**Hand-over after the visit to the telecom line contractor**

They need a wire-tying head for overhead cables. It sits on top of insulating rods and ties loose telecom cables into a bundle while the lineman stands on the ground. Today two men and a ladder do this job.

**Volume and cost:** 1,000 heads a year, at a works cost of no more than 600 euro each.

**The work**
- Round bundles of 10 to 40 mm, at heights up to 6 m.
- At that height the aim is poor. The head must gather cables lying up to 50 mm either side of its middle.
- The lineman presses the cables together with about 50 N.
- A head that snags must take 100 N sideways, in any direction, at its furthest tip.
- A tie takes no more than 3 seconds.
- A shift is 10 hours with about 200 ties. One load of wire must give at least 100.

**What it must fit**
- Their galvanised iron tie wire, 0.85 mm.
- Their glass-fibre rod tube, 32 mm outside and 27 mm bore. Nothing that conducts may run down the rods.
- A 12 V supply, charged from their 12.6 V, 1 A lithium chargers with 5.5 x 2.1 mm plugs.

**Size and mass**
- No more than 2.5 kg at the top of the rods, with wire and energy store but without the rods themselves.
- With the rods off, it must go into a van locker 600 x 160 x 80 mm inside.

**Environment:** outdoors all year, in drizzle, road dust and wire dust. Nobody works in heavy rain. Crews wear gloves and change the wire at the roadside without tools.

Processes and suppliers are open.

## Design

## What 6 m of rod asks for

Every gram sits at the end of a long lever, and the hand below can't aim finely. So the head needs a wide mouth, no precise placing, and little mass far out.

The worst load is 100 N at a tip. The tips end up about 200 mm beyond the housing and 490 mm beyond the joint with the rod, which therefore sees about 49 N·m.

X runs across the jaws, Y along the pole toward the tips and Z out of the face. Zero is on the twisting axis at the housing's front edge.

## How the wire gets round the bundle

| Question | Chosen | Rejected, and why |
|---|---|---|
| Closing the loop | Fixed open jaws; the wire is curled across the gap | A closing jaw needs a third drive, and a hinge that holds 15 to 20 N·m when a tip snags |
| Tightening | The twist takes up the slack | Pulling the wire back needs a gripper for its free end |
| Cutting | An eccentric on the twisting spindle | A separate actuator of 200 N and 2 mm stroke, with its own driver |
| Energy | Pack inside the top rod | In the housing, a 109 mm pack competes with two motors for length |
| Load path | Metal spine from the pole to behind the spool | A moulded neck is split along its sides, and creeps under the clamp |

Two horns with 119 mm between their tips funnel cables into an entry of about 45 mm. A 40 mm bundle passes and rests on the steel cheeks at Y 25.5. The twisting head stops 5 mm short, so the 50 N push never reaches it.

The wire curls to a loop of about 80 mm, or 250 mm a wrap. The first pass bypasses the twisting head, so one wrap would put only a single strand through it. A tie therefore takes two or three wraps: 3 x 250 + 40 = 790 mm at most.

## Keeping a thin wire in one plane

The wire leaves the cutter in a groove 2.8 mm deep, whose floor rises until only 1.0 mm is left under the front cheek. A 0.85 mm wire can't snake there. It bends over the rounded end of a rib, the anvil, against a slider that moves 2 mm each way to trim the loop. A 6 mm groove in the catch jaw, lined with hard strip, brings it back to the twisting head.

## Feed: fast, but only just strong enough

A 12 V can motor gives 28 mN·m at 16,500 rpm. That is 48 W against a short-time rating of 40 W, so its heating is to be tested. If it runs too hot, it needs a larger motor, since less speed at the same torque barely cuts the heat. A 15:45 bevel pair and a 12:36 spur pair reduce this 9 to 1. The 20 mm roller then runs at 1,830 rpm and feeds 1.9 m/s. I reject a worm: at this speed one of 8 mm would slide at 7 m/s on very small teeth.

- Available: 0.028 x 9 x 0.9 = 0.227 N·m. I count on 0.22, or 22 N on the wire. The peak is 38 N.
- Needed: 0.16 N·m of spool drag is 4 N on a full spool and 9 N on an empty one. Curling adds an estimated 4 to 10 N, still to be tested.
- Grip: the lever spring gives 31 N at 24.5 mm from the pivot. At the nip, 10.5 mm away, that is 72 N, and more once wire lifts the lever. Both rollers are driven, and toothed stubs bite the wire.

The motor lies along the pole behind the wire. Standing across the housing it would take 53 of the 55 mm inside.

## Twist and cut from one spindle

A 28 mm gear motor gives 0.028 x 20 x 0.8 = 0.45 N·m at 720 rpm, with 0.75 N·m at the current limit. Shearing the wire takes about 0.57 mm² x 350 MPa = 200 N, which on a 1 mm eccentric is 0.2 N·m before friction.

The spindle runs in two 8 x 16 x 5 flanged bearings. The motor's flatted shaft floats in it with 0.1 mm of play, so neither loads the other's bearings. Motor current ends the twist, and a magnet and Hall switch find home.

## Carrying a snagged tip

- **Horn**, 6 mm thick: 14 N·m on a section 15.5 x 6 mm gives 150 MPa. 7075-T6 yields near 500.
- **Catch jaw**, where it leaves the cheeks: 15 N·m on 19.6 x 6 mm gives 128 MPa.
- **Jaw screws**: pushed forward, the catch jaw tips about its rear end, 226 mm from the load. Its two M3 frame screws, 4 and 11 mm from there, take 0.7 and 1.8 kN if they hold it alone. The larger is 360 MPa; class 8.8 yields near 640.
- **Spine**, through its fuse pocket: 39.5 N·m gives 94 MPa if it carries everything.
- **Ferrule** on the rod, in its thread relief of 29.6 x 27 mm: 49 N·m gives 63 MPa; 6061-T6 yields near 240.
- **Rear shell**: the two M4 spine screws nearer the tips, 62 mm from the other pair, pull about 330 N each, 5 mm from the ribs beside the spine. Under bare heads that would bend a 14 mm strip of the 2.4 mm floor with 1.65 N·m, or 123 MPa, near the limit of moist nylon. So a stainless back plate, 28 x 76 x 2 mm, lies under all four heads and reaches the ribs. It takes the bending at 177 MPa, and yields near 210. But the horn's tip, 73.5 mm off the axis, also twists the shell with 7.4 N·m: up to 230 N more on a screw, or 300 MPa. The plate must grow to 3 mm, for 133 MPa. The shell is still the weak link.

## Materials and processes at 1,000 a year

The 600 euro aim decides the housing. Moulds at, say, 40,000 euro over 3,000 heads add 13 euro a head, far less than milling two deep halves. The cheeks are laser-cut and bent, because 2,000 a year don't pay for a press tool. Motors, bearings and bevel gears are bought.

| Pieces | Material | Process and what it asks |
|---|---|---|
| Shells, spool cap | PA6-GF30 | Moulded; draft, 2.4 mm shell walls, windows leaning 4° |
| Spool; hub | ABS; acetal | Moulded; the spool needs two slides |
| Cheeks | Wear steel, 1.5 mm | Laser and four bends |
| Curl track, slider | 42CrMo4 | Milled, hardened |
| Horn, catch jaw, spine | 7075-T6 | Milled; the horn from a cut blank |
| Frame, motor and top plates | 6061-T6 | Milled, the plates from laser-cut blanks; spindle bearing seats in one set-up |
| Spindle, twisting head | 42CrMo4 | Turned, then milled |
| Rollers, pinion shaft | 16MnCr5 | Turned, hobbed, case-hardened, ground |
| Cutter, outlet plate | Tool steel O1 | Milled, hardened, ground |
| Socket, ferrule | 6061-T6 | Turned, chromed against galling |
| Back plate, safety strap | Stainless 304 | Laser-cut; the strap is bent once |

## Wire, supply and leads

The spool holds 110 m in a coil 72 mm across. That fills 84% of the space, so it must be wound in layers. A spring pinches the spool between a washer and the cap, which gives the drag. The cap unscrews by hand.

Three cells, 2 Ah in all, sit in the 27 mm bore of rod and ferrule. Screwing on the rod joins a coaxial plug on the pole's axis. Two leads run through the spine to the main switch and the controller. A radio remote, not in the model yet, is to start each tie, so nothing runs down the rods. No lead crosses a moving joint. Both boards are varnished once soldered, with sockets and buttons masked.

## Building and servicing it

1. Build spindle, cam, feed and both motors into the frame, with the safety strap under one screw of the motor plate.
2. Lay on the rear cheek, then press in the dowels that place curl track, catch jaw and outlet plate. Add the cutter and close with the front cheek.
3. Add horn and slider.
4. Fit controller, spine, back plate and hub in the rear shell, then the mechanism. Screw its strap to the spine with the hub's two front screws, and plug it in.
5. Close the front shell with six M3 screws. Slide on the socket, load the spool, screw on the rod and make trial ties.

Cutter and outlet plate wear, and come out once the spool cap, socket, front shell and front cheek are off.

## Check against the brief

| Target | Verdict |
|---|---|
| Bundles 10 to 40 mm | 40 mm passes the 45 mm entry. At 10 mm the twist must take up 250 - 31 = 219 mm a wrap, with 11 mm between hooks and cheeks: not shown, to be tested. If ties stay loose, the wire must be pulled back, with a gripper for its free end |
| Cables 50 mm off the middle | Met about the mouth's middle, which lies 9 mm off the pole's axis: 59 mm clear on each side. A cable 50 mm from the pole's axis on the catch jaw's side meets that jaw's rounded tip; whether it slides in is to be tested |
| 50 N push | Met: the two cheeks, 28.5 mm deep over a 24 mm gap, take it at about 1 MPa, 5 mm clear of the twisting head |
| 100 N at a tip | The metal sections above hold by calculation, but for the back plate, which must be thicker; jaw clamp to be tested, and so is the rear shell with its back plate, when moist |
| 3 s a tie | Feed 0.6 s and at most 1.0 s of twist; with the slow return home, to be tested |
| 10 h, 200 ties | Met by calculation with a warm, full pack: 0.06 A x 10 h + 200 x 1.6 s x 10 A = 1.5 of 2 Ah. Cold cells, and the charge lost to the charging diode's drop of about 0.3 V, to be tested; if they cost over 0.5 Ah, the pack must grow |
| 100 ties a load | Met: 110 / 0.79 = 139 |
| Customer's wire, rod tube and charger | Met at nominal sizes. The pack has only 0.2 mm a side in the tube's bore, so the tube's tolerance is to be checked |
| 6 m, nothing conducting down the rods | Nothing conducting runs down the rods, by layout, beyond the pack, which ends 17 mm below the ferrule; whether the contractor allows that is to be asked. Work at 6 m is missed until there is a remote to start a tie: its radio, button, cell and hold on the rod are to be worked out, and its range tested. The model doesn't have it |
| 2.5 kg | Met on estimate: 1.94 to 2.24 kg |
| Locker 600 x 160 x 80 mm | Met: 495 x 139 x 71 mm with the rod off |
| Drizzle and dust | To be tested: open vents, varnished boards, drained housing |
| Gloves, no tools for wire | No tools needed. Gloves to be tested: the cap has finger holes, but the two buttons that thread the wire stand only 0.5 mm out, and must be longer if gloves miss them |
| 600 euro | Not costed, so open: a priced parts list is due before release. Moulded shells, sheet cheeks and bought drives serve it |

These weak spots stay open:
- The wraps must land within the 5 mm height of the twisting head's hooks, so the loop's margin is thin; if trial ties miss them, the hooks must be taller.
- Rated feed force barely exceeds the worst estimate; if curling takes more, the spool's drag must drop.
- A snagged tip may move close to 20 mm, an estimate to be tested.
- The front face may show sink marks at the thicker corners of its pad, which must then be thinned.

I don't accept that the rear shell alone holds the head together: if it broke in a snag, jaws, frame and motors could fall from up to 6 m toward the lineman. So a safety strap of 1 mm stainless sheet also holds the frame to the spine. It runs from a screw of the motor plate, past the twist motor, to two of the hub's screws in the spine. The loose parts, about 1.2 kg with the shells, hang on it with 12 N. At 100 N its 4 mm wide knee, 11 mm out of line, bends at about 410 MPa, but 304 breaks only above 500. Before release, back plate and strap are to be tested with moist shells.

design.py (build123d, millimetres) builds the pieces and their assembly, and ends with product, the parts list, where each made piece names the folder of its shop programs. Its other words: bodies: what moves as one, the first standing still; joins: how the copies of a body hold; joints: a tree, each at 0 in the pose drawn; holds_by: the pair that keeps a setting, or hand, or load; stops: copies that meet at the end of a range; couples: gears, screws, belts and cables; followers: pushed along until they touch; springs: their two ends; cables: drawn only; order: each copy with the way it comes from, and how far; show: about six seconds of the product at work; stands: false if it is held, hung or bolted down; mounted: what a wall, door or bench holds; comes_out: pulls right out; in_place: wound, tied or threaded where it sits; carries: the load of its use; yearly: how many are made in a year; spec: the ratings, loads, sizes and flows of such a product; drives: what moves each axis; tools: tool points with their payload; tolerances: datums, sizes and fits that matter, by piece. Part 1 of 3:

FILE: design.py
"""Pole-mounted wire-tying head for overhead cables.

The head is drawn with X across the jaws, Y along the pole and Z through the flat housing.
Zero lies on the twister axis at the housing's front edge. UP stands it on its rod.
"""
import functools
import math

from build123d import *


def tan(degrees):
    return math.tan(math.radians(degrees))


def polar(r, degrees, centre=(0, 0)):
    return centre[0] + r * math.cos(math.radians(degrees)), centre[1] + r * math.sin(math.radians(degrees))


# Shells
WALL = 2.4
PLAN = [(-48.5, 0), (-41.5, -129), (-33.5, -138), (36.5, -156), (40, -24), (37, 0)]
FRONT_DEPTH, FRONT_DRAFT = 27, 2
FRONT_BEVELS = [(0, 17, 6), (3, 9.5, 6), (5, 18, 6)]  # side of the plan, run, drop
REAR_DEPTH, REAR_DRAFT = 33, 1.5
REAR_BEVELS = [(0, 9, 9), (2, 6, 14), (3, 10, 24), (4, 10, 24), (5, 22, 15)]
CREASE_R = 1
INSIDE_R, FACE_R, RIB_R = WALL / 2, WALL / 3, WALL / 4  # corners between walls, those behind the face, where more would sink, and roots of ribs and bosses
SHUT_OFF = 4  # the lean of a window's sides
PAD_AT, PAD_SIZE, PAD_TOP, PAD_DRAFT = (-22, -40.5), (20, 35), 33, 12
PANEL_SIZE, RECESS = (14.5, 27), 0.4
LABEL_AT, LABEL_SIZE = (7, -69), (31, 86)
VENT_AT, VENT_SIZE, VENT_PITCH = (7, -120), (2.6, 9), 5.3
NICK_Y, NICK_W = -4, 1.4
NOSE_WELLS, PLATE_WELLS, TAIL_WELLS = [(-34, -7), (23.5, -7)], [(8, -44.5), (-31.5, -72)], [(-31.5, -125), (29, -138.3)]
WELL_D, WELL_SEAT, WELL_WALL = 8, 14.5, 1.6
WELL_BOSS, INSERT_BOSS, BOARD_BOSS, BOARD_PILOT, CRADLE = 6.6, 7.4, 4.8, 1.75, (11, 28)  # cradle: half its width, and how far behind the motor's face
SPOOL_Y, DRUM_R = -178, 45
BOWL_START, BOWL_R = 6, 39.5
NECK_Y, NECK_R, FLARE_Y, FLARE_SIZE = -226, 18.5, -208, (32.8, 20)
GUSSET_W, GUSSET_ANGLE = 5, 25
TAB_W, TAB_L, NECK_PLAY = 12, 4, 0.3  # the front shell's tab lies under the socket's mouth
KEEL_HALF, KEEL_DEPTH, RIB_T, RIB_TOP, CROSS_RIBS = 15.2, 23, 2.2, 11.6, (-148, -157, -205)  # the spine's bed in the rear shell
TONGUE_H, TONGUE_Y, SADDLE_W = 1.5, (-121, -13), 5.4
SWITCH_AT, JACK_AT = (-23, -113), (-18.5, -127.5)  # main switch and charging jack on the back
SWITCH_HOLE, JACK_HOLE = (18.95, 12.7), 8.2  # tight on the springy body of a KCD1 rocker, and clear of an M8 bush
BUTTONS, BUTTON_HOLE = [(0, -42), (14, -42)], 4  # wire forward and wire back
LEAD_D, LEAD_GAP_W, LEAD_GAP_Z = 2, 10, -22  # AWG 16
M25_CLEAR, M3_CLOSE, M3_CLEAR, M4_CLEAR, INSERT_D, INSERT_L = 2.9, 3.2, 3.4, 4.5, 4, 6
LEAD_IN, PRESS, SLIP = 0.3, 0.03, 0.03  # chamfer at a seat; undersize and oversize of a reamed hole
ROOT_R, REAM_STOCK, REAM_ROOM, REACH = 0.5, 0.2, 0.6, 20  # REACH: how far from a round piece's axis a cross hole starts

# Spool cap, spool and hub
CAP_D, CAP_T, CAP_HOLE_D, CAP_HOLE_R, CAP_HOLES, CAP_TURN = 90, 2.6, 16, 25, 6, -12
SPOOL_D, SPOOL_CORE, SPOOL_BORE, SPOOL_Z, SPOOL_W, SPOOL_T = 78, 35, 16.3, -6, 28, 2
SPOOL_WEB, SPOOL_FILLET, COIL_D = 10, SPOOL_T / 2, 72  # 110 m of wire
WINDOW_R, WINDOW_W, WINDOW_ARC = 26, 14, (228, 288)
TRAY_D, TRAY_Z, TRAY_T, POST_D, POST_TOP, POST_FLAT = 80, -11.5, 2, 16, 16, 6
CAP_STEM_Z, CAP_STEM, CAP_RING, CAP_SKIRT = 20.5, (3.2, 6), (8.5, 10), (1.5, 3)  # radii of stem and ring, the skirt's wall and depth
CAP_INSERT = (5, 5.8)  # M5 heat-set insert, for a hole of 6.4
BOLT_HEX, BOLT_HOLE, TRAY_NOTCH = 8.6, 5.2, (25, 12.5)  # M5 hexagon head, and the room for the spine's neck
DRAG_WASHER, KEEPER = (24, 1), (15, 1.2)  # outside, thickness; the keeper is an ISO 7093 washer

# Coupling and rod
SLEEVE_D, SLEEVE_L, SLEEVE_BORE = 36, 61.5, 30.5
THREAD_D, THREAD_P, THREAD_L = 32, 1.5, 14  # M32 x 1.5
SEAM_Y, FERRULE_END = NECK_Y - SLEEVE_L, NECK_Y - 2 * SLEEVE_L
ROD_D, ROD_BORE, ROD_SEAT, PEG_HOLE, ROD_END = 32, 27, 55, 4.2, -373  # the top rod ends here, just past its pack and bung; its other metre is left off
SOCKET_SCREW, ROD_SCREW = (-239, 14), (-338, 56)  # Y, degrees from the face toward the catch jaw
NOSE_D, NOSE_L, NOSE_WALL = 29.6, 32.5, 1.5  # the ferrule's nose shields the pack
BUNG_D, BUNG_HOLE, BUNG_SUNK = 30, 5, 0.5  # squeezed 10%
PACK_D, PACK_L = 26.6, 109  # three 26350 cells, 2 Ah; a full-length top rod holds 6.6 Ah

# Spine
SPIGOT_D, SPIGOT_Y, SPIGOT_FLAT = 30.45, NECK_Y - 26, 11
JACK_THREAD, JACK_SEAT, LEAD_BORE, LEAD_BORE_L = 12, 10.5, 11, 23  # M12 x 1
SPINE_HALF, SPINE_END, SPINE_UNDER, SPINE_R = 12, -137, WALL - REAR_DEPTH, 3
BED_PLAY, SPINE_CHAMFER = 0.1, 0.8  # the chamfer clears the corners of the rear shell's bed
SPINE_STEPS = [(SPOOL_Y - SPOOL_D / 2 - 1, SPOOL_Z - 1.5), (-209, TRAY_Z)]  # Y and floor of the steps down behind the spool
CHANNEL_W, CHANNEL_Y, CHANNEL_Z, POCKET_W, POCKET_Y = 8, -212, -15, 19, (-193, -156)
LEAD_WAY_AT, LEAD_WAY_D, LEAD_WAY_L, SEAL_L = (-203, -29), 5.5, 37, 16  # Y and Z of a hole at 45 degrees, through the middle of the neck
SPOT_FACE_D, SPOT_FACE_L = 7, 17  # the drill starts square on it
SCREW_X = 8
SPINE_SCREWS, TRAY_SCREWS = ([(k * SCREW_X, y) for y in rows for k in (-1, 1)] for rows in ((-205, -143), (-20, 27)))  # the tray's from the spool's axis
FUSE_AT, FUSE_SIZE = (3.5, -174), (10, 24, 1.5)
BACK_PLATE, BACK_PLATE_Y = (28, 76, 2), -174  # wide enough to bear on the ribs beside the spine

# Jaws
LOOP, CATCH_R = (0, 56), 43.5  # the wire loop, and the back of the groove that catches it
CORE, CHEEK_T = 3, 1.5  # half the gap between the cheeks
FACE, CORNER_R, BLEND_R = CORE + CHEEK_T, 1.5, 6.5
RIDGE_FOOT, RIDGE_H, RIDGE_ANGLE, BEND_R = 9.3, 7, 60, 2 * CHEEK_T
ROOT_Y, ROOT_LEFT, ROOT_RIGHT, FORK, FORK_Y, FORK_R = -24.5, -43.5, 32.5, 12, -3, 1.5  # the legs inside the housing
ROOT_KNEE = (ROOT_LEFT, -9)
THROAT_Y = 25.5
CURL_BACK = [(-45, 0), (-53.5, 51), (-52, 55)]
CURL_THROAT = [(-38, 55), (-32.5, 38.5), (-20, THROAT_Y)]
DIAGONAL = [(FORK, THROAT_Y), (ROOT_RIGHT, 2.5)]
CHEEK_SCREWS, SLIDER_SCREWS = [(-20, 12), (-40, 21.5)], [(-47, 71), (-40, 83)]
OUTLET_Y = -20.75
TRACK_SCREW, OUTLET_SCREWS, CATCH_SCREWS = (-20, -7), [(-20.3, OUTLET_Y), (-31, OUTLET_Y)], [(16, -20.5), (28.5, -13.5)]
TRACK_DOWELS, OUTLET_DOWELS = [(-40.3, -8.3), (-15, -9)], [(-37.5, OUTLET_Y), (-15, OUTLET_Y)]  # they hold the cutter's channel to 0.03
HORN_DOWELS, CATCH_DOWELS = [(-43.5, 29.5), (-19, 5)], [(15.7, -11), (29, -21)]  # 100 N across a tip puts 520 and 1350 N on each
DOWEL_D, JAW_DOWEL_D, JAW_DOWEL_L, DOWEL_TOP, DOWEL_ROOM = 3, 4, 12, 2, 0.2  # DOWEL_ROOM: in the rear cheek
HORN_T, TIP_R, HORN_TIP, CATCH_TIP = 6, 5, (-73.5, 191.5), (55.5, 202)
HORN_BEAK, HORN_THROAT, BEAK_R = (-29, 80.5), [(-35.5, 68), (-36.5, 49.5)], 3
TOOTH_TIP, TOOTH_R, TOOTH_FLANK = (-28.5, 46.5), 3, [(-29.3, 40), (-30.2, 35)]
HORN_KNEE, HORN_HEEL, HORN_ROOT = (-52, 52), (-44, 1), (-14.5, 1)  # behind the cheeks
SLIDER_BACK, SLIDER_NOSE, SLIDER_LIP = [(-54.5, 58), (-50, 77.5), (-37.5, 90.5)], (-30.5, 81), [(-36, 71), (-38.5, 60.5)]
SLIDER_WALL = [(-31.5, 84), (-41, 71.5), (-48, 59)]  # its mouth stands outside the groove at every setting
LIP_RAMP_Y, LIP_RAMP_ANGLE = 64, 8  # the lead-in under the slider's lip
SLIDER_TRAVEL, SLIDER_ANGLE, SLIDER_SLOT, NUT_PLATE = 2, 30, 3.3, (8, 5)
CATCH_BOW, CATCH_THROAT = [(34.5, 24), (49.5, 56), (41.5, 85)], [(15.5, 86), (24, 56), (12, 26)]
CATCH_HALF, CATCH_TIP_HALF, CATCH_TAPER_Y, CATCH_CHAMFER, FACET_RUN, FACET_GAP = 8, 2.5, 108, 0.8, 10, 0.15
FUNNEL_AT, FUNNEL_R, FUNNEL_DEPTH = (1.5, 93), 20, 5  # lead-in where the wire lands
MOUTH_ANGLE, MOUTH_L = 30, 31  # the catch groove leaves its arc here and runs straight on toward the horn
LINER_T, LINER_W, LINER_END = 0.5, 5.8, -77  # its end in degrees about the loop's centre
HEAD_GAP, TRACK_TOP = 9.6, 56  # half the room for the twisting head
WRAP_AT, WRAP_R, ANVIL_R = (7.5, 55), 48, 1  # the wall that takes each wrap from the head, at 21 degrees, and the rib's nose

# Wire path and cutter
WIRE_D, WIRE_X, WIRE_Z = 0.85, -25.3, 1
GROOVE_W, GROOVE_FLOOR, GROOVE_TURN_Y = 1.6, 0.2, -3
GROOVE_CREST, GROOVE_BAND, GROOVE_RAMP = CORE - 1, 0.03, (3, 38)  # the floor at the anvil, plus or minus; it rises between these runs past the turn
GROOVE_END, GROOVE_R, GROOVE_HEADING = (-44, 55), 70, 97.5  # anvil and slider bend the wire to R31, and it springs back to R38
BLADE_Y, BLADE_W, BLADE_L, BLADE_PLAY, BLADE_HALF = -17, 4.5, 23, 0.05, CORE - 0.15
NOTCH_W, NOTCH_FLOOR, EDGE_GAP, RAKE = 4, -0.3, 1, 15
OUTLET_BORE, OUTLET_MOUTH, OUTLET_SEAT, RELIEF_D, HEEL_GAP = 1.2, 3, -41.5, 2.5, 0.2
CAM_D, CAM_THROW, CAM_BORE, CAM_Y, CAM_L, CAM_COLLAR, CAM_SCREW = 12, 1, 8.02, -17.7, 8.7, 14, 6.4
CAM_RING_D, CAM_RING_W, FLAT_DEPTH, FLAT_L = 18, 4, 0.5, 4  # 6701 bearing; the flat for a set screw
TUBE_D, TUBE_WALL, TUBE_Y, TUBE_RUNS, TUBE_BEND, TUBE_R = 3, 0.75, -47, (38, 19.6, 16), 15, 30
INLET_D, INLET_L, INLET_SEAT, TUBE_SEAT = 8, 9, 4, TUBE_D + 0.05

# Twister
SHAFT_D, BEARING_D, BEARING_W, FLANGE_D, FLANGE_T, SHIM_D, SHIM_T = 8, 16, 5, 18, 1.1, 10, 0.5  # F688 bearings; the front shim is picked from 0.3 to 0.7 for 0.1 of end play
FRONT_WALL, REAR_WALL, WALL_HALF = (-8.5, -3.5), (-26, -21), 11
HEAD_Y, COLLAR_Y = FRONT_WALL[1] + FLANGE_T + SHIM_T, REAR_WALL[0] - FLANGE_T - SHIM_T
HEAD_D, HEAD_L, HEAD_BORE, HEAD_PIN = 15, 22, 8, 4
SLOT_W, SLOT_MOUTH, SLOT_FLARE, SLOT_FLOOR, HOOK_D, HOOK_Z, HOOK_ANGLE = 2 * CORE, 9, 30, 12, 5, 16, 40
SPINDLE_TIP, COLLAR_D, SPINDLE_NECK, HUB_D, HUB_Y, HUB_BORE, HUB_FLOAT = 5.5, 10.4, 7, 14, (-58, -47.5), 7.5, 0.1
HOME_Y, PIN_D, HOME_POCKET, FEED_POCKET, MAGNET_T = -53.5, 2, 5.1, 3.05, 2
GEARBOX_D, GEARBOX_L, GEARBOX_PCD, GEARBOX_BOSS, OUTPUT_D, OUTPUT_L = 28, 27, 22, 12, 6, 11  # 28 mm planetary gear motor
MOTOR_D, MOTOR_L, MOTOR_BOSS, MOTOR_HOLES, MOTOR_SHAFT, MOTOR_SHAFT_L, TAG_X = 27.7, 38, 10, 16, 2.3, 12.5, 9  # 380 can motor

# Feed
MODULE, FEED_TEETH, PRESSURE_TEETH, BACKLASH, GEAR_W = 0.8, 25, 18, 0.1, 6
FEED_R, PRESSURE_R, NIP_Y, BITE, BITE_W = MODULE * FEED_TEETH / 2, MODULE * PRESSURE_TEETH / 2, -39, 0.3, 2.4
FEED_AT, PRESSURE_AT, PIVOT_AT = (WIRE_X + FEED_R, NIP_Y), (WIRE_X - PRESSURE_R, NIP_Y), (-38, -28.5)
FINE_MODULE, PINION_TEETH, WHEEL_TEETH, SHIFT, SPUR_Z, MESH_ANGLE = 0.5, 12, 36, 0.3, (-16, -12), 207  # the pinion is shifted out, the wheel in
PINION_AT = polar(FINE_MODULE * (PINION_TEETH + WHEEL_TEETH) / 2, MESH_ANGLE, FEED_AT)
MOTOR_X, MOTOR_Z = PINION_AT[0], -16  # the feed motor's axis meets the pinion's at the bevels' apex
BEVEL_TEETH, BEVEL_W, BEVEL_SCREW = (15, 45), 3.5, 7.5
BEVEL_PINION, BEVEL_WHEEL = (8, 14, 6), (3, 10, 10)  # from the apex to the face and to the hub's end, and the hub's diameter
JOURNAL_D, SMALL_JOURNAL_D, FIT, SHOULDER_D, PINION_NECK = 5, 4, 0.02, 6.2, 5
ROLLER_BEARING, PINION_BEARING = (JOURNAL_D, 6.4, 9, 10.2), (SMALL_JOURNAL_D, 5.4, 8, 9.2)  # MF95 and MF84: bore, inner ring, outside, flange
SMALL_W, SMALL_FLANGE_T, END_PLAY = 3, 0.6, 0.1
PINION_JOURNAL_D = SMALL_JOURNAL_D + 0.006  # m5, tight in the MF84's bore
CLIP_GROOVE, CLIP_D, CLIP_T, CLIP_LAND = 3.2, 7, 0.6, 1.05  # DIN 6799
LEVER_PLAY, LEVER_TAIL, LEVER_HEEL, LEVER_END, FORK_CUT_AT, FORK_CUT_R = 0.2, (-32, -28.5), -37.45, -58.4, (-24, -29.8), 20
LEVER_EYES, LEVER_SWING, SEAT_Y, SEAT_W, SEAT_DEPTH, SEAT_FLOOR = (3.3, 4.4), 2, -53, 7.6, 1.2, 1.8

# Frame and plates
FRAME_END, FRAME_UNDER, POST_Z, TROUGH, TROUGH_Z, TROUGH_R = -59, -11, 8, 9.3, -9.3, 3.2
SPRING_POST, TUBE_POST, RIGHT_POST = (-41.8, -38.5, -47), (LEVER_TAIL[1], -TROUGH, -50.5), (TROUGH + 2, 24, -33)  # from X, to X, front Y
SEAT_GRIP, FLANGE_PLAY, DOWEL_DEPTH, TAP_DEPTH = 0.01, 0.4, 6, 8  # N7 seats
BEARING_SEAT, FLANGE_ROOM = BEARING_D - SEAT_GRIP, FLANGE_D + FLANGE_PLAY
MOTOR_PLATE_T, MOTOR_PLATE_R, TOP_PLATE_T, TOP_PLATE_R, EAR_HALF = 3, 4, 4, 2.5, 5.5
MOTOR_PLATE_PLAN = [(-41, -22), (-33, -29.5), (-16, -29.5), (-12, -16), (12, -16), (24, -11), (24, 8), (12, 16), (-12, 16), (-22, 7.5), (-30, 7.5), (-41, -3)]  # X, Z
TOP_PLATE_FRONT = [(RIGHT_POST[1], -31), (-24, -31), (-32, ROOT_Y - 0.3), (-42, ROOT_Y - 0.3)]
MOTOR_Y, TOP_Z = FRAME_END - MOTOR_PLATE_T, POST_Z + TOP_PLATE_T
STRAP_T, STRAP_Z, STRAP_TOP = 1, TRAY_Z + TRAY_T, -0.8
STRAP_PLAN = [(-11.5, -155.5), (11.5, -155.5), (11.5, -146.5), (4, -146.5), (4, -132.5), (17, -132.5), (17, -65.5), (21.5, -65.5),
              (21.5, MOTOR_Y), (13, MOTOR_Y), (13, -128), (-4, -128), (-4, -146.5), (-11.5, -146.5)]  # through the leads' gap and round the twist motor
MOTOR_PLATE_SCREWS, MOTOR_PLATE_DOWELS = [(-19.5, 2), (19, 3.5), (18, -4.5)], [(-37, -7.75), (14, -1.5)]  # X, Z
TOP_SCREWS, TOP_DOWEL, PIN_SLOT_L = [(-13.5, -54), (17.5, -37.5)], (17.5, -44.5), 4

# Boards
BOARD_T, BOARD_X, BOARD_Y, BOARD_Z, BOARD_HOLE_D = 1.6, (-9, 27), (-131, -26), -25.5, 2.7
BOARD_HOLES = [(-5.5, -29.5), (23.5, -29.5), (23.5, -79), (-5.5, -127.5), (23.5, -127.5)]
TWIST_PLUG, FEED_PLUG, SUPPLY_PLUG, SENSOR_PLUG, AERIAL_PAD = (21.5, -116), (21.5, -103.5), (21.5, -88), (22.5, -70.5), (24.5, -36)
# long, wide, high, high with the plug, poles, pitch; no plug fits another's socket
SUPPLY_SOCKET, FEED_SOCKET = (10.2, 5.2, 10.7, 17.5, 2, 5), (7.9, 6.8, 10.9, 16.5, 2, 3.96)  # XT30 and JST VH
TWIST_SOCKET, SIGNAL_SOCKET = (9.6, 5.4, 12.8, 22.5, 2, 5.5), (9.9, 4.5, 6, 8, 4, 2)  # Mini-Fit and JST PH
POWER_PLUGS = {"Supply": (SUPPLY_PLUG, SUPPLY_SOCKET, 1.8), "Feed": (FEED_PLUG, FEED_SOCKET, 1.7), "Twist": (TWIST_PLUG, TWIST_SOCKET, 1.4)}  # and the holes for the pins
SENSOR_PLAN = [(-34, -32), (-34, -58), (3.5, -58), (3.5, -50.5), (0, -47), (0, -32)]
SENSOR_HOLES, SENSOR_GAP, SENSOR_SOCKET = [(-5, -37), (-23, -47.5)], 2, (-23, -37)
COUNTER_AT = (FEED_AT[0], FEED_AT[1] - 1.5)  # over the magnet's rim, where both poles pass

# Springs: wire, outside, active coils, free length, fitted length
CUTTER_SPRING = (0.45, 4, 8, 14.5, CAM_THROW - CAM_RING_D / 2 - BLADE_L - OUTLET_SEAT)
LEVER_SPRING = (0.9, 6, 5, 12, LEVER_TAIL[0] - SPRING_POST[1] + 2 * SEAT_DEPTH)
DRAG_SPRING = (1.8, 21.5, 3, 19, SPOOL_Z + SPOOL_WEB - DRAG_WASHER[1] - TRAY_Z - TRAY_T)

UP = Pos(0, 0, -ROD_END) * Rot(90, 0, 0)
ALONG, BACK, FLIP = Rot(-90, 0, 0), Rot(90, 0, 0), Rot(180, 0, 0)  # a piece's own Z toward the tips, the rod or the rear
FOOT = (Align.CENTER, Align.CENTER, Align.MIN)


def tangent(point, centre, r, hand):
    """Where a line from the point touches the circle, on its left (1) or right (-1)."""
    dx, dy = point[0] - centre[0], point[1] - centre[1]
    return polar(r, math.degrees(math.atan2(dy, dx) - hand * math.acos(r / math.hypot(dx, dy))), centre)


def section(points):
    """Half of a round piece, as (radius, z)."""
    with BuildSketch(Plane.XZ) as half:
        Polygon(*points, align=None)
    return half.sketch


def pin(places, z0, z1, d, draft=0, mode=Mode.ADD):
    """Round posts or holes from z0 to z1, d across at z0 and narrowing by the draft."""
    low, end = min(z0, z1), d / 2 - abs(z1 - z0) * tan(draft)
    with Locations(*[(x, y, low) for x, y in places]):
        if draft:
            Cone(*((d / 2, end) if z0 < z1 else (end, d / 2)), abs(z1 - z0), align=FOOT, mode=mode)
        else:
            Cylinder(d / 2, abs(z1 - z0), align=FOOT, mode=mode)


def bore(place, d, depth, point=True, lead=0):
    """A drilled hole from the place down its Z, with the drill's point and a lead-in."""
    mouth = [(d / 2 + lead, 0), (d / 2, -lead)] if lead else [(d / 2, 0)]
    with BuildPart(mode=Mode.PRIVATE) as hole:
        revolve(section([(0, 0), *mouth, (d / 2, -depth), (0, -depth - point * d / 2 / tan(70))]), Axis.Z)
    add(place * hole.part, mode=Mode.SUBTRACT)


def tapped(place, d, depth, drilled, pitch=0.5):
    """A blind thread and the tap drill's hole under it."""
    bore(place, d - pitch, drilled)
    bore(place, d, depth, point=False)


def reamed(place, d, depth):
    """A blind seat with its lead-in, and the drill's hole under it."""
    bore(place, round(d - REAM_STOCK, 1), depth + REAM_ROOM)
    bore(place, d, depth, point=False, lead=LEAD_IN)


def recess(sketch, height, floor):
    """A pocket in a piece that is hardened, rounded at its floor: its lower (0) or upper (-1) face."""
    with BuildPart() as pocket:
        extrude(sketch, amount=height, dir=(0, 0, 1))
        fillet(pocket.faces().sort_by(Axis.Z)[floor].edges(), ROOT_R)
    return pocket.part


def corners(sketch, *points):
    return [sketch.vertices().sort_by_distance((*p, 0))[0] for p in points]


# ---------------------------------------------------------------- shells

def rounded(room, r, mouth=0):
    """A room in a moulding with its corners rounded, but for those round its open side at that level."""
    with BuildPart() as hollow:
        add(room)
        fillet([e for e in hollow.edges() if abs(e.center().Z - mouth) > 0.01], r)
    return hollow.part


def furnished(room, r, bosses, tips=0):
    """A room less the bosses and ribs that stand in it down to that level, with their roots and its own corners rounded."""
    with BuildPart() as rest:
        add(room)
        add(bosses, mode=Mode.SUBTRACT)
        fillet([e for e in rest.edges(Select.NEW) if e.center().Z > tips + 0.01], RIB_R)
        add(rounded(room, r), mode=Mode.INTERSECT)
    return rest.part


def window(x, half, y0, y1, high):
    """A notch in a wall, open to the parting; half is its half width at the top. The mould's halves shut on its leaning sides and ends."""
    with BuildPart() as notch:
        with BuildSketch(), Locations((x, (y0 + y1) / 2)):
            Rectangle(2 * (half + high * tan(SHUT_OFF)), y1 - y0)
        extrude(amount=high, taper=SHUT_OFF)
    return notch.part


def drum(r, draft, depth):
    """A cone on the spool's axis, of radius r at the parting."""
    with BuildPart() as cone:
        pin([(0, SPOOL_Y)], 0, depth, 2 * r, draft)
    return cone.part


def housing(depth, draft, bevels, inset=0):
    """One half of the flat housing, above its parting."""
    with BuildPart() as body:
        with BuildSketch():
            Polygon(*PLAN, align=None)
            if inset:
                offset(amount=-inset, kind=Kind.INTERSECTION)
        extrude(amount=depth - inset, taper=draft)
        for side, run, drop in bevels:
            a, b = Vector(PLAN[side]), Vector(PLAN[(side + 1) % len(PLAN)])
            normal = (b - a).normalized().rotate(Axis.Z, -90) * drop + Vector(0, 0, run)
            split(bisect_by=Plane(a + Vector(0, 0, depth - drop), z_dir=normal).offset(-inset), keep=Keep.BOTTOM)
        if not inset:
            fillet([e for e in body.edges() if e.center().Z > 0.1], CREASE_R)
    return body.part


def neck(inset=0):
    """Half of the flare between drum and socket."""
    with BuildPart() as flare:
        with BuildSketch(Plane.XZ.offset(0.5 - NECK_Y - inset)):
            Ellipse(NECK_R - inset / 2, NECK_R - inset)
        with BuildSketch(Plane.XZ.offset(-FLARE_Y)):
            Ellipse(FLARE_SIZE[0] - 1.6 * inset, FLARE_SIZE[1] - inset)
        loft()
        split(bisect_by=Plane((0, NECK_Y + inset, 0), z_dir=(0, 1, -tan(1))))
        if inset:
            fillet(flare.faces().sort_by(Axis.Y)[0].edges(), INSIDE_R)
        split(bisect_by=Plane.XY)
    return flare.part


def gusset():
    """The rib between the drum and the front of the neck."""
    with BuildPart() as rib:
        add(web((0, NECK_Y + 0.5), (0, NECK_Y + 5), NECK_R - 2, FRONT_DEPTH - 1, GUSSET_W))
        split(bisect_by=Plane((0, NECK_Y + 0.6, NECK_R), z_dir=(0, 1, -tan(GUSSET_ANGLE))))
    return rib.part


def neck_tab():
    with BuildPart() as tab:
        add(web((0, NECK_Y - TAB_L), (0, NECK_Y + 1), 0, NECK_R, TAB_W))
        add(Pos(0, NECK_Y) * ALONG * Cylinder(SLEEVE_BORE / 2 - 0.05, 4 * TAB_L, mode=Mode.PRIVATE), mode=Mode.INTERSECT)
    return tab.part


def keel_slope(inset=0):
    return Plane((0, NECK_Y, KEEL_DEPTH), z_dir=(0, -1, 1)).offset(-inset)


def keel():
    """Holds the spine's bed, along the back of the drum."""
    end = SPINE_END + 1 + WALL
    with BuildPart() as ridge:
        with BuildSketch(), Locations((0, (NECK_Y + end) / 2)):
            RectangleRounded(2 * KEEL_HALF, end - NECK_Y, SPINE_R + 0.8)
        extrude(amount=REAR_DEPTH, taper=1)
        split(bisect_by=keel_slope(), keep=Keep.BOTTOM)
    return ridge.part


def jaw_opening():
    """Half of the opening through which the jaws leave the housing."""
    left, right, ridge, high = CURL_BACK[0][0] - 0.2, ROOT_RIGHT + 0.3, RIDGE_FOOT + 2.6, FACE + 0.2
    lean = high * tan(SHUT_OFF)
    with BuildPart() as opening:
        with BuildSketch(Plane.XZ.offset(-1)):
            Polygon((left - lean, 0), (right + lean, 0), (right, high), (ridge, high), (ridge - 5, FACE + RIDGE_H + 0.3),
                    (5 - ridge, FACE + RIDGE_H + 0.3), (-ridge, high), (left, high), align=None)
        extrude(amount=WALL + 2)
        split(bisect_by=Plane((0, 0.8, 0), z_dir=(0, -1, -tan(SHUT_OFF))))
    return opening.part


def web(a, b, z0, z1, thick=2):
    """A drafted rib between two points, thickest at z0."""
    a, b = Vector(a), Vector(b)
    with BuildPart() as rib:
        with BuildSketch(Plane((a + b) / 2 + Vector(0, 0, z0), x_dir=b - a, z_dir=(0, 0, z1 - z0))):
            Rectangle((b - a).length, thick)
        extrude(amount=abs(z1 - z0), taper=0.6)
    return rib.part


def pad(inset=0):
    foot = FRONT_DEPTH - 5
    spread = 2 * (PAD_TOP - foot) * tan(PAD_DRAFT) - 2 * inset
    with BuildPart() as raised:
        for z, more in ((foot, spread), (PAD_TOP - inset, 2 * inset * (tan(PAD_DRAFT) - 1))):
            with BuildSketch(Plane.XY.offset(z)), Locations(PAD_AT):
                RectangleRounded(PAD_SIZE[0] + more, PAD_SIZE[1] + more, 3 + more / 2)
        loft()
        fillet(raised.edges().group_by(Axis.Z)[-1], FACE_R if inset else CREASE_R)
    return raised.part


WELLS = [(NOSE_WELLS, FACE), (PLATE_WELLS, TOP_Z), (TAIL_WELLS, 0)]  # and the level that each boss stands on
TUBE_RISE = 2 * TUBE_R * (1 - math.cos(math.radians(TUBE_BEND))) + TUBE_RUNS[1] * math.sin(math.radians(TUBE_BEND))
TUBE_END = TUBE_Y - TUBE_RUNS[0] - TUBE_RUNS[2] - 2 * TUBE_R * math.sin(math.radians(TUBE_BEND)) - TUBE_RUNS[1] * math.cos(math.radians(TUBE_BEND))
INLET_Z = WIRE_Z + TUBE_RISE


def socket_screws():
    return [Pos(0, SOCKET_SCREW[0], 0) * Rot(0, SOCKET_SCREW[1] + turn, 0) * Pos(0, 0, SLEEVE_D / 2) for turn in (0, 180)]


def rod_screws():
    return [Pos(0, ROD_SCREW[0], 0) * Rot(0, ROD_SCREW[1] + turn, 0) * Pos(0, 0, SLEEVE_D / 2) for turn in (0, 180)]


@functools.cache
def front_skin():
    """The front shell's outside: housing, pad, drum and neck, with recesses, slots and screw wells."""
    with BuildPart() as skin:
        add([housing(FRONT_DEPTH, FRONT_DRAFT, FRONT_BEVELS), pad(), neck(), gusset(), neck_tab()])
        pin([(0, SPOOL_Y)], 0, FRONT_DEPTH, 2 * DRUM_R, 1)
        for at, size, z in ((PAD_AT, PANEL_SIZE, PAD_TOP), (LABEL_AT, LABEL_SIZE, FRONT_DEPTH)):
            with BuildSketch(Plane.XY.offset(z)), Locations(at):
                RectangleRounded(*size, 1)
            extrude(amount=-RECESS, mode=Mode.SUBTRACT)
        with BuildSketch(Plane.XY.offset(FRONT_DEPTH)), Locations(VENT_AT), GridLocations(VENT_PITCH, 0, 3, 1):
            Ellipse(VENT_SIZE[0] / 2, VENT_SIZE[1] / 2)
        extrude(amount=-WALL, mode=Mode.SUBTRACT)
        add(web((PLAN[5][0] - 0.9, NICK_Y), (PLAN[4][0], NICK_Y), FRONT_DEPTH, 6, NICK_W + 0.3), mode=Mode.SUBTRACT)
        for places, foot in WELLS:
            pin(places, FRONT_DEPTH, WELL_SEAT, WELL_D, 1, Mode.SUBTRACT)
            pin(places, WELL_SEAT, foot, M3_CLEAR + 0.3, 0.6, Mode.SUBTRACT)
    return skin.part


@functools.cache
def front_room():
    """The room inside the front shell, less its bosses and ribs."""
    with BuildPart() as rebate:
        add(housing(FRONT_DEPTH, FRONT_DRAFT, [], WALL / 2 - 0.05))
        with Locations((0, sum(TONGUE_Y) / 2, 0)):
            Box(100, TONGUE_Y[1] - TONGUE_Y[0] + 1, 2 * TONGUE_H + 0.4, mode=Mode.INTERSECT)
    with BuildPart() as chamber:
        add(housing(FRONT_DEPTH, FRONT_DRAFT, FRONT_BEVELS, WALL))
        add(drum(DRUM_R - 0.6, -0.6, FRONT_DEPTH), mode=Mode.SUBTRACT)
    with BuildPart() as bosses:
        pin(NOSE_WELLS + PLATE_WELLS + TAIL_WELLS, TOP_Z, FRONT_DEPTH, WELL_D + 2 * WELL_WALL - 0.4, -1)
    with BuildPart() as feet:
        for places, foot in ((NOSE_WELLS, FACE), (TAIL_WELLS, 0)):
            pin(places, foot, TOP_Z, WELL_BOSS, -1)
            pin(places, TOP_Z, WELL_SEAT, WELL_D + WELL_WALL)
        fillet(feet.edges().filter_by_position(Axis.Z, TOP_Z - 0.1, TOP_Z + 0.1).filter_by(lambda e: e.radius < WELL_D / 2), RIB_R)
    with BuildPart() as room:
        add([furnished(chamber.part, FACE_R, bosses.part, TOP_Z), rebate.part, pad(WALL)])
        add(feet.part, mode=Mode.SUBTRACT)
        for x, y in NOSE_WELLS:
            add(web((x, y + 2.5), (x, 0), TOP_Z + 1, FACE + 0.2, 3), mode=Mode.SUBTRACT)
        x, y = TAIL_WELLS[1]
        add(web((x - 1.5, y - 2.1), (x - 3.2, y - 4.5), TOP_Z + 1, 0, 3), mode=Mode.SUBTRACT)
        add(web((x + 4.5, y), (x + 7.5, y), FRONT_DEPTH, TOP_Z, 5), mode=Mode.SUBTRACT)
        add([drum(DRUM_R - WALL, 1, FRONT_DEPTH), neck(WALL), jaw_opening(), window(0, SPINE_HALF + NECK_PLAY, NECK_Y - 2 * TAB_L, NECK_Y + 2 * TAB_L, SPIGOT_FLAT + NECK_PLAY)])
        add(window(WIRE_X, INLET_D / 2 + 0.1, TUBE_END - 2 * INLET_L, TUBE_END + 3, INLET_Z + INLET_D / 2 + 0.1))  # the wire's, through the housing's end and the drum
    return room.part


def make_front_shell():
    with BuildPart() as shell:
        add(front_skin())
        add(front_room(), mode=Mode.SUBTRACT)
    return shell.part


def bowl(inset=0):
    """The back of the drum, which draws in round the spine."""
    rim = DRUM_R - inset
    with BuildPart() as back:
        revolve(section([(0, 0), (rim, 0), (rim - 0.15, BOWL_START), (BOWL_R - inset * 0.75, REAR_DEPTH - inset), (0, REAR_DEPTH - inset)]), Axis.Z)
    return Pos(0, SPOOL_Y) * back.part


def behind(shape):
    return shape.mirror(Plane.XY)


@functools.cache
def rear_skin():
    """The rear shell's outside, with the holes for switch, jack, buttons and the spine's screws."""
    with BuildPart() as skin:
        add([behind(housing(REAR_DEPTH, REAR_DRAFT, REAR_BEVELS)), behind(bowl()), behind(neck()), behind(keel())])
        with BuildSketch(Plane.XY.offset(-REAR_DEPTH)):
            with Locations(SWITCH_AT):
                Rectangle(*SWITCH_HOLE)
            with Locations(JACK_AT):
                Circle(JACK_HOLE / 2)
            with Locations(*BUTTONS):
                Circle(BUTTON_HOLE / 2)
            with Locations(*SPINE_SCREWS):
                Circle(M4_CLEAR / 2)
        extrude(amount=WALL + INSIDE_R, mode=Mode.SUBTRACT)
    return skin.part


def bed():
    """The room for the spine between the long ribs. It is open toward the pole, and drains the housing."""
    depth = REAR_DEPTH - WALL
    with BuildPart() as channel:
        add(web((0, NECK_Y - TAB_L), (0, SPOOL_Y + DRUM_R), 0, depth, 2 * (SPINE_HALF + BED_PLAY + depth * tan(0.6))))
        add(drum(DRUM_R - 2, 0.6, REAR_DEPTH) + web((0, NECK_Y - DRUM_R), (0, SPOOL_Y), 0, REAR_DEPTH, DRUM_R), mode=Mode.INTERSECT)
        split(bisect_by=keel_slope(WALL), keep=Keep.BOTTOM)
    return rounded(channel.part, INSIDE_R)


def between_ribs(room, r):
    """The pockets that the ribs beside the bed leave of a room, with their corners rounded."""
    floor, rib_x = REAR_DEPTH - WALL, SPINE_HALF + BED_PLAY + RIB_T / 2
    with BuildPart() as pockets:
        add(room)
        split(bisect_by=Plane.XY.offset(RIB_TOP))
        for k in (-1, 1):
            add(web((k * rib_x, NECK_Y), (k * rib_x, SPOOL_Y + DRUM_R), floor + 1, RIB_TOP, RIB_T), mode=Mode.SUBTRACT)
        for y in CROSS_RIBS:
            add(web((-DRUM_R, y), (DRUM_R, y), floor + 1, RIB_TOP, RIB_T), mode=Mode.SUBTRACT)
    return [rounded(pocket, r, RIB_TOP) for pocket in pockets.solids() if abs(pocket.center().X) > rib_x]


@functools.cache
def rear_room():
    """The room inside the rear shell, less its bosses, ribs, cradle and the wall of the spool's chamber. It is drawn above the parting and mirrored."""
    floor, inside = REAR_DEPTH - WALL, housing(REAR_DEPTH, REAR_DRAFT, REAR_BEVELS, WALL)
    chamber, nook = inside - drum(DRUM_R - 0.5, -0.6, REAR_DEPTH), inside & drum(DRUM_R - 2, 0.6, REAR_DEPTH)
    with BuildPart() as bosses:
        add(web(*[(MOTOR_X + k * CRADLE[0], MOTOR_Y - CRADLE[1]) for k in (-1, 1)], floor + 1, 6 - MOTOR_Z, 1.7))
        add(Pos(MOTOR_X, MOTOR_Y, -MOTOR_Z) * BACK * Cylinder(MOTOR_D / 2 + 0.1, MOTOR_L, align=FOOT, mode=Mode.PRIVATE), mode=Mode.SUBTRACT)
        for places, top, d in ((NOSE_WELLS, FRAME_UNDER, INSERT_BOSS), (TAIL_WELLS, 0, INSERT_BOSS), (BOARD_HOLES, BOARD_Z, BOARD_BOSS)):
            pin(places, -top, REAR_DEPTH, d, -0.6)
        for x, y in NOSE_WELLS:
            add(web((x, y + 2.5), (x, 0), REAR_DEPTH, -FRAME_UNDER, 3.4))
        x, y = TAIL_WELLS[1]
        add(web((x, y), (x - 3.2, y - 4.5), REAR_DEPTH, 0, 6.6))
    with BuildPart() as room:
        add([bowl(WALL), nook, neck(WALL)])
        split(bisect_by=Plane.XY.offset(RIB_TOP), keep=Keep.BOTTOM)
        add([*between_ribs(bowl(WALL), INSIDE_R), *between_ribs(nook, RIB_R), bed(), furnished(chamber, INSIDE_R, bosses.part)])
        add(web((0, SPOOL_Y + DRUM_R + 2), (0, SPOOL_Y + DRUM_R - 8), 0, -LEAD_GAP_Z, LEAD_GAP_W))
        add([jaw_opening(), window(0, SPINE_HALF + NECK_PLAY, NECK_Y - 2 * TAB_L, NECK_Y + WALL + 1, SLEEVE_D / 2)])
        pin(NOSE_WELLS, -FRAME_UNDER, INSERT_L + 1 - FRAME_UNDER, INSERT_D)
        pin(TAIL_WELLS, 0, INSERT_L + 1, INSERT_D)
        pin(TAIL_WELLS[:1], INSERT_L + 1, floor - 1, INSERT_D - 0.4, 0.6)
        pin(TAIL_WELLS[1:], INSERT_L + 1, floor - 6, INSERT_D - 0.4, 0.6)
        pin(BOARD_HOLES, -BOARD_Z, floor + 0.5, BOARD_PILOT)
    return behind(room.part)


def tongue():
    """The lip on the rear shell's long sides that lines up the front shell."""
    with BuildPart() as lip:
        with BuildSketch():
            Polygon(*PLAN, align=None)
            offset(amount=-WALL / 2 - 0.1, kind=Kind.INTERSECTION)
        extrude(amount=TONGUE_H, taper=FRONT_DRAFT)
        with BuildSketch():
            Polygon(*PLAN, align=None)
            offset(amount=-WALL, kind=Kind.INTERSECTION)
        extrude(amount=TONGUE_H, mode=Mode.SUBTRACT)
        with Locations((0, sum(TONGUE_Y) / 2, 0)):
            Box(100, TONGUE_Y[1] - TONGUE_Y[0], 2 * TONGUE_H + 2, mode=Mode.INTERSECT)
    return lip.part


def saddle():
    """Stands on the end wall and carries the wire's inlet, which the front shell holds from above."""
    (x0, y0), (x1, y1) = PLAN[2:4]
    ends = [(x, y0 + (x - x0) * (y1 - y0) / (x1 - x0) + WALL / 2) for x in (WIRE_X - SADDLE_W / 2, WIRE_X + SADDLE_W / 2)]
    return web(*ends, 0, INLET_Z - INLET_D / 2 - 0.1)


def make_rear_shell():
    with BuildPart() as shell:
        add(rear_skin())
        add(rear_room(), mode=Mode.SUBTRACT)
        add([tongue(), saddle()])
    return shell.part


# ---------------------------------------------------------------- spool

def make_spool_cap():
    """Its underside, which seats on the drum, is z = 0. The stem takes the insert; the ring bears on the spool."""
    rim, skirt, ring, stem = CAP_D / 2, DRUM_R - WALL - 0.8, SPOOL_Z + SPOOL_W - FRONT_DEPTH, CAP_STEM_Z - FRONT_DEPTH
    rib = lambda inside, outside, z: [(outside + 0.1, 0), (outside, z), (inside, z), (inside - 0.1, 0)]
    underside = [*rib(skirt - CAP_SKIRT[0], skirt - 0.1, -CAP_SKIRT[1]), *rib(*CAP_RING, ring), *rib(*CAP_STEM, stem)[:3], (CAP_STEM[0], CAP_T - 2), (0, CAP_T - 2)]
    with BuildPart() as cap:
        revolve(section([(0, CAP_T), (rim - 0.8, CAP_T), (rim - 0.05, CAP_T - 0.7), (rim, 0), *underside]), Axis.Z)
        pin([polar(CAP_HOLE_R, 360 * k / CAP_HOLES) for k in range(CAP_HOLES)], CAP_T, 0, CAP_HOLE_D, 1, Mode.SUBTRACT)
    return cap.part


SPOOL_CHEEKS = [(SPOOL_D / 2, SPOOL_T - 0.6), (SPOOL_CORE / 2, SPOOL_T), (SPOOL_CORE / 2, SPOOL_W - SPOOL_T), (SPOOL_D / 2, SPOOL_W - SPOOL_T + 0.6)]


def make_spool():
    """Its window shows the wire that is left. Hollow below its web for the drag spring."""
    core, hole = SPOOL_CORE / 2 - SPOOL_T, SPOOL_BORE / 2
    mouths, roots = [(core + 0.1, 0), (core + 0.1, SPOOL_W)], [(core - 0.1, SPOOL_WEB), (core - 0.1, SPOOL_WEB + SPOOL_T), (hole + 2, SPOOL_WEB + SPOOL_T)]
    with BuildPart() as spool:
        with BuildSketch(Plane.XZ) as half:
            Polygon(mouths[0], (SPOOL_D / 2 - 0.05, 0), *SPOOL_CHEEKS, (SPOOL_D / 2 - 0.05, SPOOL_W), mouths[1], *roots[1:],
                    (hole + 1.8, SPOOL_W), (hole - 0.2, SPOOL_W), (hole, SPOOL_WEB), roots[0], align=None)
            fillet(corners(half, *roots, *SPOOL_CHEEKS[1:3]), SPOOL_FILLET)
            fillet(corners(half, *mouths), SPOOL_FILLET + SPOOL_T)
        revolve(axis=Axis.Z)
        with BuildSketch(Plane.XY.offset(SPOOL_W)):
            SlotArc(Edge.make_circle(WINDOW_R, start_angle=WINDOW_ARC[0], end_angle=WINDOW_ARC[1]), WINDOW_W)
        extrude(amount=-SPOOL_T, dir=(0, 0, 1), mode=Mode.SUBTRACT)
    return spool.part


def make_tie_wire():
    with BuildPart() as coil:
        pin([(0, 0)], SPOOL_T, SPOOL_W - SPOOL_T, COIL_D)
        pin([(0, 0)], 0, SPOOL_W, SPOOL_CORE, mode=Mode.SUBTRACT)
        fillet(coil.edges().filter_by(GeomType.CIRCLE).group_by(SortBy.RADIUS)[0], SPOOL_FILLET)
    return coil.part


def make_hub():
    """The spool's post on the tray that shuts its chamber; the cap's bolt sits in its hexagon."""
    top = POST_TOP - TRAY_Z
    with BuildPart() as hub:
        pin([(0, 0)], 0, TRAY_T, TRAY_D, 1)
        pin([(0, 0)], TRAY_T, top, POST_D + 0.2, 0.6)
        with BuildSketch(Plane.XY.offset(TRAY_T)), GridLocations(0, 2 * POST_FLAT + 4, 1, 2):
            Rectangle(12, 4)
        extrude(amount=top, taper=-0.6, mode=Mode.SUBTRACT)
        fillet(hub.faces().filter_by(Plane.XY).sort_by(Axis.Z)[1].inner_wires()[0].edges(), TRAY_T / 2)
        with BuildSketch():
            RegularPolygon(BOLT_HEX / 2, 6, major_radius=False)
        extrude(amount=top - 2.5, taper=0.6, mode=Mode.SUBTRACT)
        pin([(0, 0)], 0, top, BOLT_HOLE, mode=Mode.SUBTRACT)
        pin(TRAY_SCREWS, 0, TRAY_T, M3_CLOSE, mode=Mode.SUBTRACT)
        with BuildSketch(), Locations((0, -TRAY_D / 2)):
            RectangleRounded(TRAY_NOTCH[0], 2 * TRAY_NOTCH[1], 1)
        extrude(amount=TRAY_T, mode=Mode.SUBTRACT)
    return hub.part


def make_drag_washer():
    """Its flats keep it from turning with the spool, and catch under the keeper when the spool is off."""
    with BuildSketch() as hole:
        Circle(POST_D / 2 + 0.25)
        Rectangle(2 * POST_D, 2 * POST_FLAT + 0.3, mode=Mode.INTERSECT)
    with BuildPart() as washer:
        with BuildSketch():
            Circle(DRAG_WASHER[0] / 2)
            add(hole.sketch, mode=Mode.SUBTRACT)
        extrude(amount=DRAG_WASHER[1])
    return washer.part


# ---------------------------------------------------------------- jaws

def ridge_line():
    """The corners of the face of a cheek that looks toward the wire, as (X, Z)."""
    crown = RIDGE_FOOT - RIDGE_H / tan(RIDGE_ANGLE)
    return [(-60, CORE), (-RIDGE_FOOT, CORE), (-crown, CORE + RIDGE_H), (crown, CORE + RIDGE_H), (RIDGE_FOOT, CORE), (40, CORE)]


def cheek_plan(dowelled=False):
    with BuildSketch() as plan:
        with BuildLine():
            Polyline(CURL_THROAT[2], *DIAGONAL, (ROOT_RIGHT, ROOT_Y), (FORK, ROOT_Y), (FORK, FORK_Y), (-FORK, FORK_Y), (-FORK, ROOT_Y), (ROOT_LEFT, ROOT_Y), ROOT_KNEE, *CURL_BACK, CURL_THROAT[0])
            ThreePointArc(*CURL_THROAT)
        make_face()
        fillet(corners(plan, CURL_THROAT[0], *CURL_BACK[1:], (ROOT_LEFT, ROOT_Y), (ROOT_RIGHT, ROOT_Y), (FORK, ROOT_Y), (-FORK, ROOT_Y)), CORNER_R)
        fillet(corners(plan, (FORK, FORK_Y), (-FORK, FORK_Y)), FORK_R)
        with Locations(*CHEEK_SCREWS, TRACK_SCREW, *OUTLET_SCREWS, *CATCH_SCREWS, *NOSE_WELLS):
            Circle(M3_CLEAR / 2, mode=Mode.SUBTRACT)
        if dowelled:
            for places, d in ((TRACK_DOWELS + OUTLET_DOWELS, DOWEL_D), (HORN_DOWELS + CATCH_DOWELS, JAW_DOWEL_D)):
                with Locations(*places):
                    Circle((d + DOWEL_ROOM) / 2, mode=Mode.SUBTRACT)
    return plan.sketch


def make_front_cheek():
    """The ridge between the jaws guards the twisting head."""
    inner, lean = ridge_line(), CHEEK_T * tan(RIDGE_ANGLE / 2)
    outer = [(x + math.copysign(lean, x), z + CHEEK_T) for x, z in inner]
    with BuildPart() as cheek:
        with BuildSketch(Plane.XZ) as strip:
            Polygon(*inner, *outer[::-1], align=None)
            fillet(corners(strip, inner[2], inner[3], outer[1], outer[4]), BEND_R)
            fillet(corners(strip, inner[1], inner[4], outer[2], outer[3]), BEND_R + CHEEK_T)
        extrude(amount=60, both=True)
        extrude(cheek_plan(), amount=20, dir=(0, 0, 1), mode=Mode.INTERSECT)
    return cheek.part


def make_rear_cheek():
    with BuildPart() as cheek:
        add(make_front_cheek())
        extrude(cheek_plan(True), amount=20, dir=(0, 0, 1), mode=Mode.INTERSECT)
        mirror(about=Plane.XY, mode=Mode.REPLACE)
    return cheek.part


def horn_slots():
    """The slider's screws run in them."""
    with BuildSketch() as slots, Locations(*SLIDER_SCREWS):
        SlotOverall(3 + 2 * SLIDER_TRAVEL, SLIDER_SLOT, rotation=SLIDER_ANGLE)
    return slots.sketch

def horn_plan():
    outer, inner = tangent(HORN_KNEE, HORN_TIP, TIP_R, 1), tangent(HORN_BEAK, HORN_TIP, TIP_R, -1)
    tooth = [polar(TOOTH_R, a, TOOTH_TIP) for a in (90, 20, -50)]
    with BuildSketch() as plan:
        with BuildLine():
            Polyline(CURL_THROAT[2], (HORN_ROOT[0], THROAT_Y), HORN_ROOT, HORN_HEEL, HORN_KNEE, outer)
            ThreePointArc(outer, polar(TIP_R, 105, HORN_TIP), inner)
            Line(inner, HORN_BEAK)
            ThreePointArc(HORN_BEAK, *HORN_THROAT)
            Line(HORN_THROAT[1], tooth[0])
            ThreePointArc(*tooth)
            ThreePointArc(tooth[2], *TOOTH_FLANK)
            Line(TOOTH_FLANK[1], CURL_THROAT[2])
        make_face()
        fillet(corners(plan, HORN_BEAK, HORN_HEEL, HORN_ROOT), BEAK_R)
        fillet(corners(plan, HORN_THROAT[1]), CORNER_R)
        with Locations(*CHEEK_SCREWS):
            Circle(M3_CLEAR / 2, mode=Mode.SUBTRACT)
        add(horn_slots(), mode=Mode.SUBTRACT)
    return plan.sketch


def make_horn():
    """The back of the curl jaw, with its tooth and the long guide horn."""
    with BuildPart() as horn:
        extrude(horn_plan(), amount=HORN_T, dir=(0, 0, 1))
        for at in HORN_DOWELS:
            bore(Pos(*at, HORN_T), JAW_DOWEL_D - PRESS, HORN_T + 1, lead=LEAD_IN)
    return horn.part


def slider_plan():
    with BuildSketch(Plane.XY.offset(-FACE)) as plan:
        with BuildLine():
            ThreePointArc(*SLIDER_BACK)
            Polyline(SLIDER_BACK[2], SLIDER_WALL[0], SLIDER_NOSE)
            ThreePointArc(SLIDER_NOSE, *SLIDER_LIP)
            Line(SLIDER_LIP[1], SLIDER_BACK[0])
        make_face()
        fillet(corners(plan, SLIDER_BACK[0], SLIDER_BACK[2], SLIDER_NOSE, SLIDER_LIP[1]), CORNER_R)
    return plan.sketch


def slider_channel():
    with BuildSketch(Plane.XY.offset(-FACE)) as channel:
        with BuildLine():
            wall = ThreePointArc(*SLIDER_WALL)
            top, foot = wall @ 0 - (wall % 0) * 3, wall @ 1 + (wall % 1) * 3
            Polyline(wall @ 1, foot, LOOP, top, wall @ 0)
        make_face()
    return channel.sketch


def lip_ramp():
    """The room that leads the wire's end under the lip, as it comes off the front cheek."""
    with BuildPart() as room:
        extrude(slider_channel(), amount=2 * FACE, dir=(0, 0, 1))
        split(bisect_by=Plane((0, LIP_RAMP_Y, CORE), z_dir=(0, tan(LIP_RAMP_ANGLE), 1)), keep=Keep.BOTTOM)
        fillet(room.faces().sort_by(Axis.Z)[-1].edges(), ROOT_R)
    return room.part


def make_curl_slider():
    """Its wall bends the wire over the track's anvil, and so sets the loop's size; the lip keeps the wire in."""
    with BuildPart() as slider:
        extrude(slider_plan(), amount=2 * FACE, dir=(0, 0, 1))
        add(recess(slider_channel(), FACE + CORE, -1), mode=Mode.SUBTRACT)
        add(lip_ramp(), mode=Mode.SUBTRACT)
        pin(SLIDER_SCREWS, -FACE, FACE, M3_CLOSE, mode=Mode.SUBTRACT)
    return slider.part


def make_nut_plate():
    """Takes the slider's two screws behind the horn."""
    with BuildPart() as plate:
        with BuildSketch():
            SlotArc(Edge.make_line(*SLIDER_SCREWS), NUT_PLATE[0])
        extrude(amount=NUT_PLATE[1], dir=(0, 0, 1))
        pin(SLIDER_SCREWS, 0, NUT_PLATE[1], 3, mode=Mode.SUBTRACT)
    return plate.part


TRACK_END = BLADE_Y + BLADE_W + 2 * BLADE_PLAY
TRACK_HOLES, CATCH_HOLES = [*CHEEK_SCREWS, TRACK_SCREW, NOSE_WELLS[0]], [*CATCH_SCREWS, NOSE_WELLS[1]]
GROOVE_TURN, GROOVE_CENTRE = (WIRE_X, GROOVE_TURN_Y), polar(GROOVE_R, GROOVE_HEADING - 90, GROOVE_END)
GROOVE_KNEE = tangent(GROOVE_TURN, GROOVE_CENTRE, GROOVE_R, 1)
GROOVE_WAY = Vector(GROOVE_KNEE) - Vector(GROOVE_TURN)
GROOVE_SIDE = Plane(Vector(GROOVE_TURN), x_dir=GROOVE_WAY, z_dir=GROOVE_WAY.rotate(Axis.Z, -90))  # upright, along the groove's straight


def track_groove():
    """The wire's way from the cutter to the anvil: a funnel, a straight, and an arc that aims it at the slider."""
    with BuildLine() as path:
        straight = Line(GROOVE_TURN, GROOVE_KNEE)
        TangentArc(straight @ 1, polar(GROOVE_R, GROOVE_HEADING + 87, GROOVE_CENTRE), tangent=straight % 1)
    with BuildSketch(Plane.XY.offset(GROOVE_FLOOR)) as groove:
        SlotArc(path.wire(), GROOVE_W)
        Polygon((WIRE_X - 4.5, TRACK_END - 1), (WIRE_X + 3, TRACK_END - 1), (WIRE_X + GROOVE_W / 2, GROOVE_TURN_Y), (WIRE_X - GROOVE_W / 2, GROOVE_TURN_Y), align=None)
    return groove.sketch


def groove_room():
    """Its floor rises until the wire runs close under the front cheek, so that it can't snake and curls in one plane."""
    foot, crest = GROOVE_RAMP
    with BuildPart() as room:
        extrude(track_groove(), amount=CORE, dir=(0, 0, 1))
        with BuildSketch(GROOVE_SIDE):
            Polygon((foot, GROOVE_FLOOR), (2 * TRACK_TOP, GROOVE_FLOOR), (2 * TRACK_TOP, GROOVE_CREST), (crest, GROOVE_CREST), align=None)
        extrude(amount=REACH, both=True, mode=Mode.SUBTRACT)
    return room.part


def track_plan():
    with BuildSketch(Plane.XY.offset(-CORE)) as plan:
        Polygon((-HEAD_GAP, TRACK_TOP), (CURL_BACK[2][0], TRACK_TOP), *CURL_BACK[1::-1], ROOT_KNEE, (ROOT_LEFT, TRACK_END), (-FORK, TRACK_END), (-FORK, FORK_Y), (-HEAD_GAP, 0), align=None)
        with Locations(WRAP_AT):
            Circle(WRAP_R, mode=Mode.SUBTRACT)
        fillet(corners(plan, CURL_BACK[1], (CURL_BACK[2][0], TRACK_TOP)), CORNER_R)
        fillet(corners(plan, (-HEAD_GAP, SLOT_FLOOR), (WRAP_AT[0] - WRAP_R, TRACK_TOP)), ANVIL_R)
    return plan.sketch


def make_curl_track():
    """Lies between the cheeks. The end of its rib is the anvil that the wire is bent over; each wrap comes round again inside the rib."""
    with BuildPart() as track:
        extrude(track_plan(), amount=2 * CORE, dir=(0, 0, 1))
        add(groove_room(), mode=Mode.SUBTRACT)
        fillet(track.edges().filter_by(Axis.Z).sort_by_distance((GROOVE_END[0] + GROOVE_W / 2, TRACK_TOP, CORE))[0], ANVIL_R)
        pin(TRACK_HOLES, -CORE, CORE, M3_CLEAR, mode=Mode.SUBTRACT)
        pin(TRACK_DOWELS, -CORE, CORE, DOWEL_D + SLIP, mode=Mode.SUBTRACT)
        pin(HORN_DOWELS, -CORE, CORE, JAW_DOWEL_D + SLIP, mode=Mode.SUBTRACT)
    return track.part


def catch_plan():
    outer, inner = tangent(CATCH_BOW[2], CATCH_TIP, TIP_R, -1), tangent(CATCH_THROAT[0], CATCH_TIP, TIP_R, 1)
    with BuildSketch() as plan:
        with BuildLine():
            Polyline(CATCH_THROAT[2], (HEAD_GAP, THROAT_Y - 3), (HEAD_GAP, 0), (FORK, FORK_Y), (FORK, ROOT_Y), (ROOT_RIGHT, ROOT_Y), (ROOT_RIGHT, 0), CATCH_BOW[0])
            ThreePointArc(*CATCH_BOW)
            Line(CATCH_BOW[2], outer)
            ThreePointArc(outer, polar(TIP_R, 77, CATCH_TIP), inner)
            Line(inner, CATCH_THROAT[0])
            ThreePointArc(*CATCH_THROAT)
        make_face()
        fillet(corners(plan, CATCH_THROAT[0], CATCH_BOW[0], CATCH_BOW[2]), BLEND_R)
        fillet(corners(plan, (FORK, FORK_Y)), BLEND_R)
        fillet(corners(plan, (FORK, ROOT_Y), (ROOT_RIGHT, ROOT_Y)), CORNER_R)
    return plan.sketch


FACET = Plane(Vector(DIAGONAL[0]), x_dir=(Vector(DIAGONAL[1]) - Vector(DIAGONAL[0])).rotate(Axis.Z, 90), z_dir=Vector(DIAGONAL[1]) - Vector(DIAGONAL[0]))
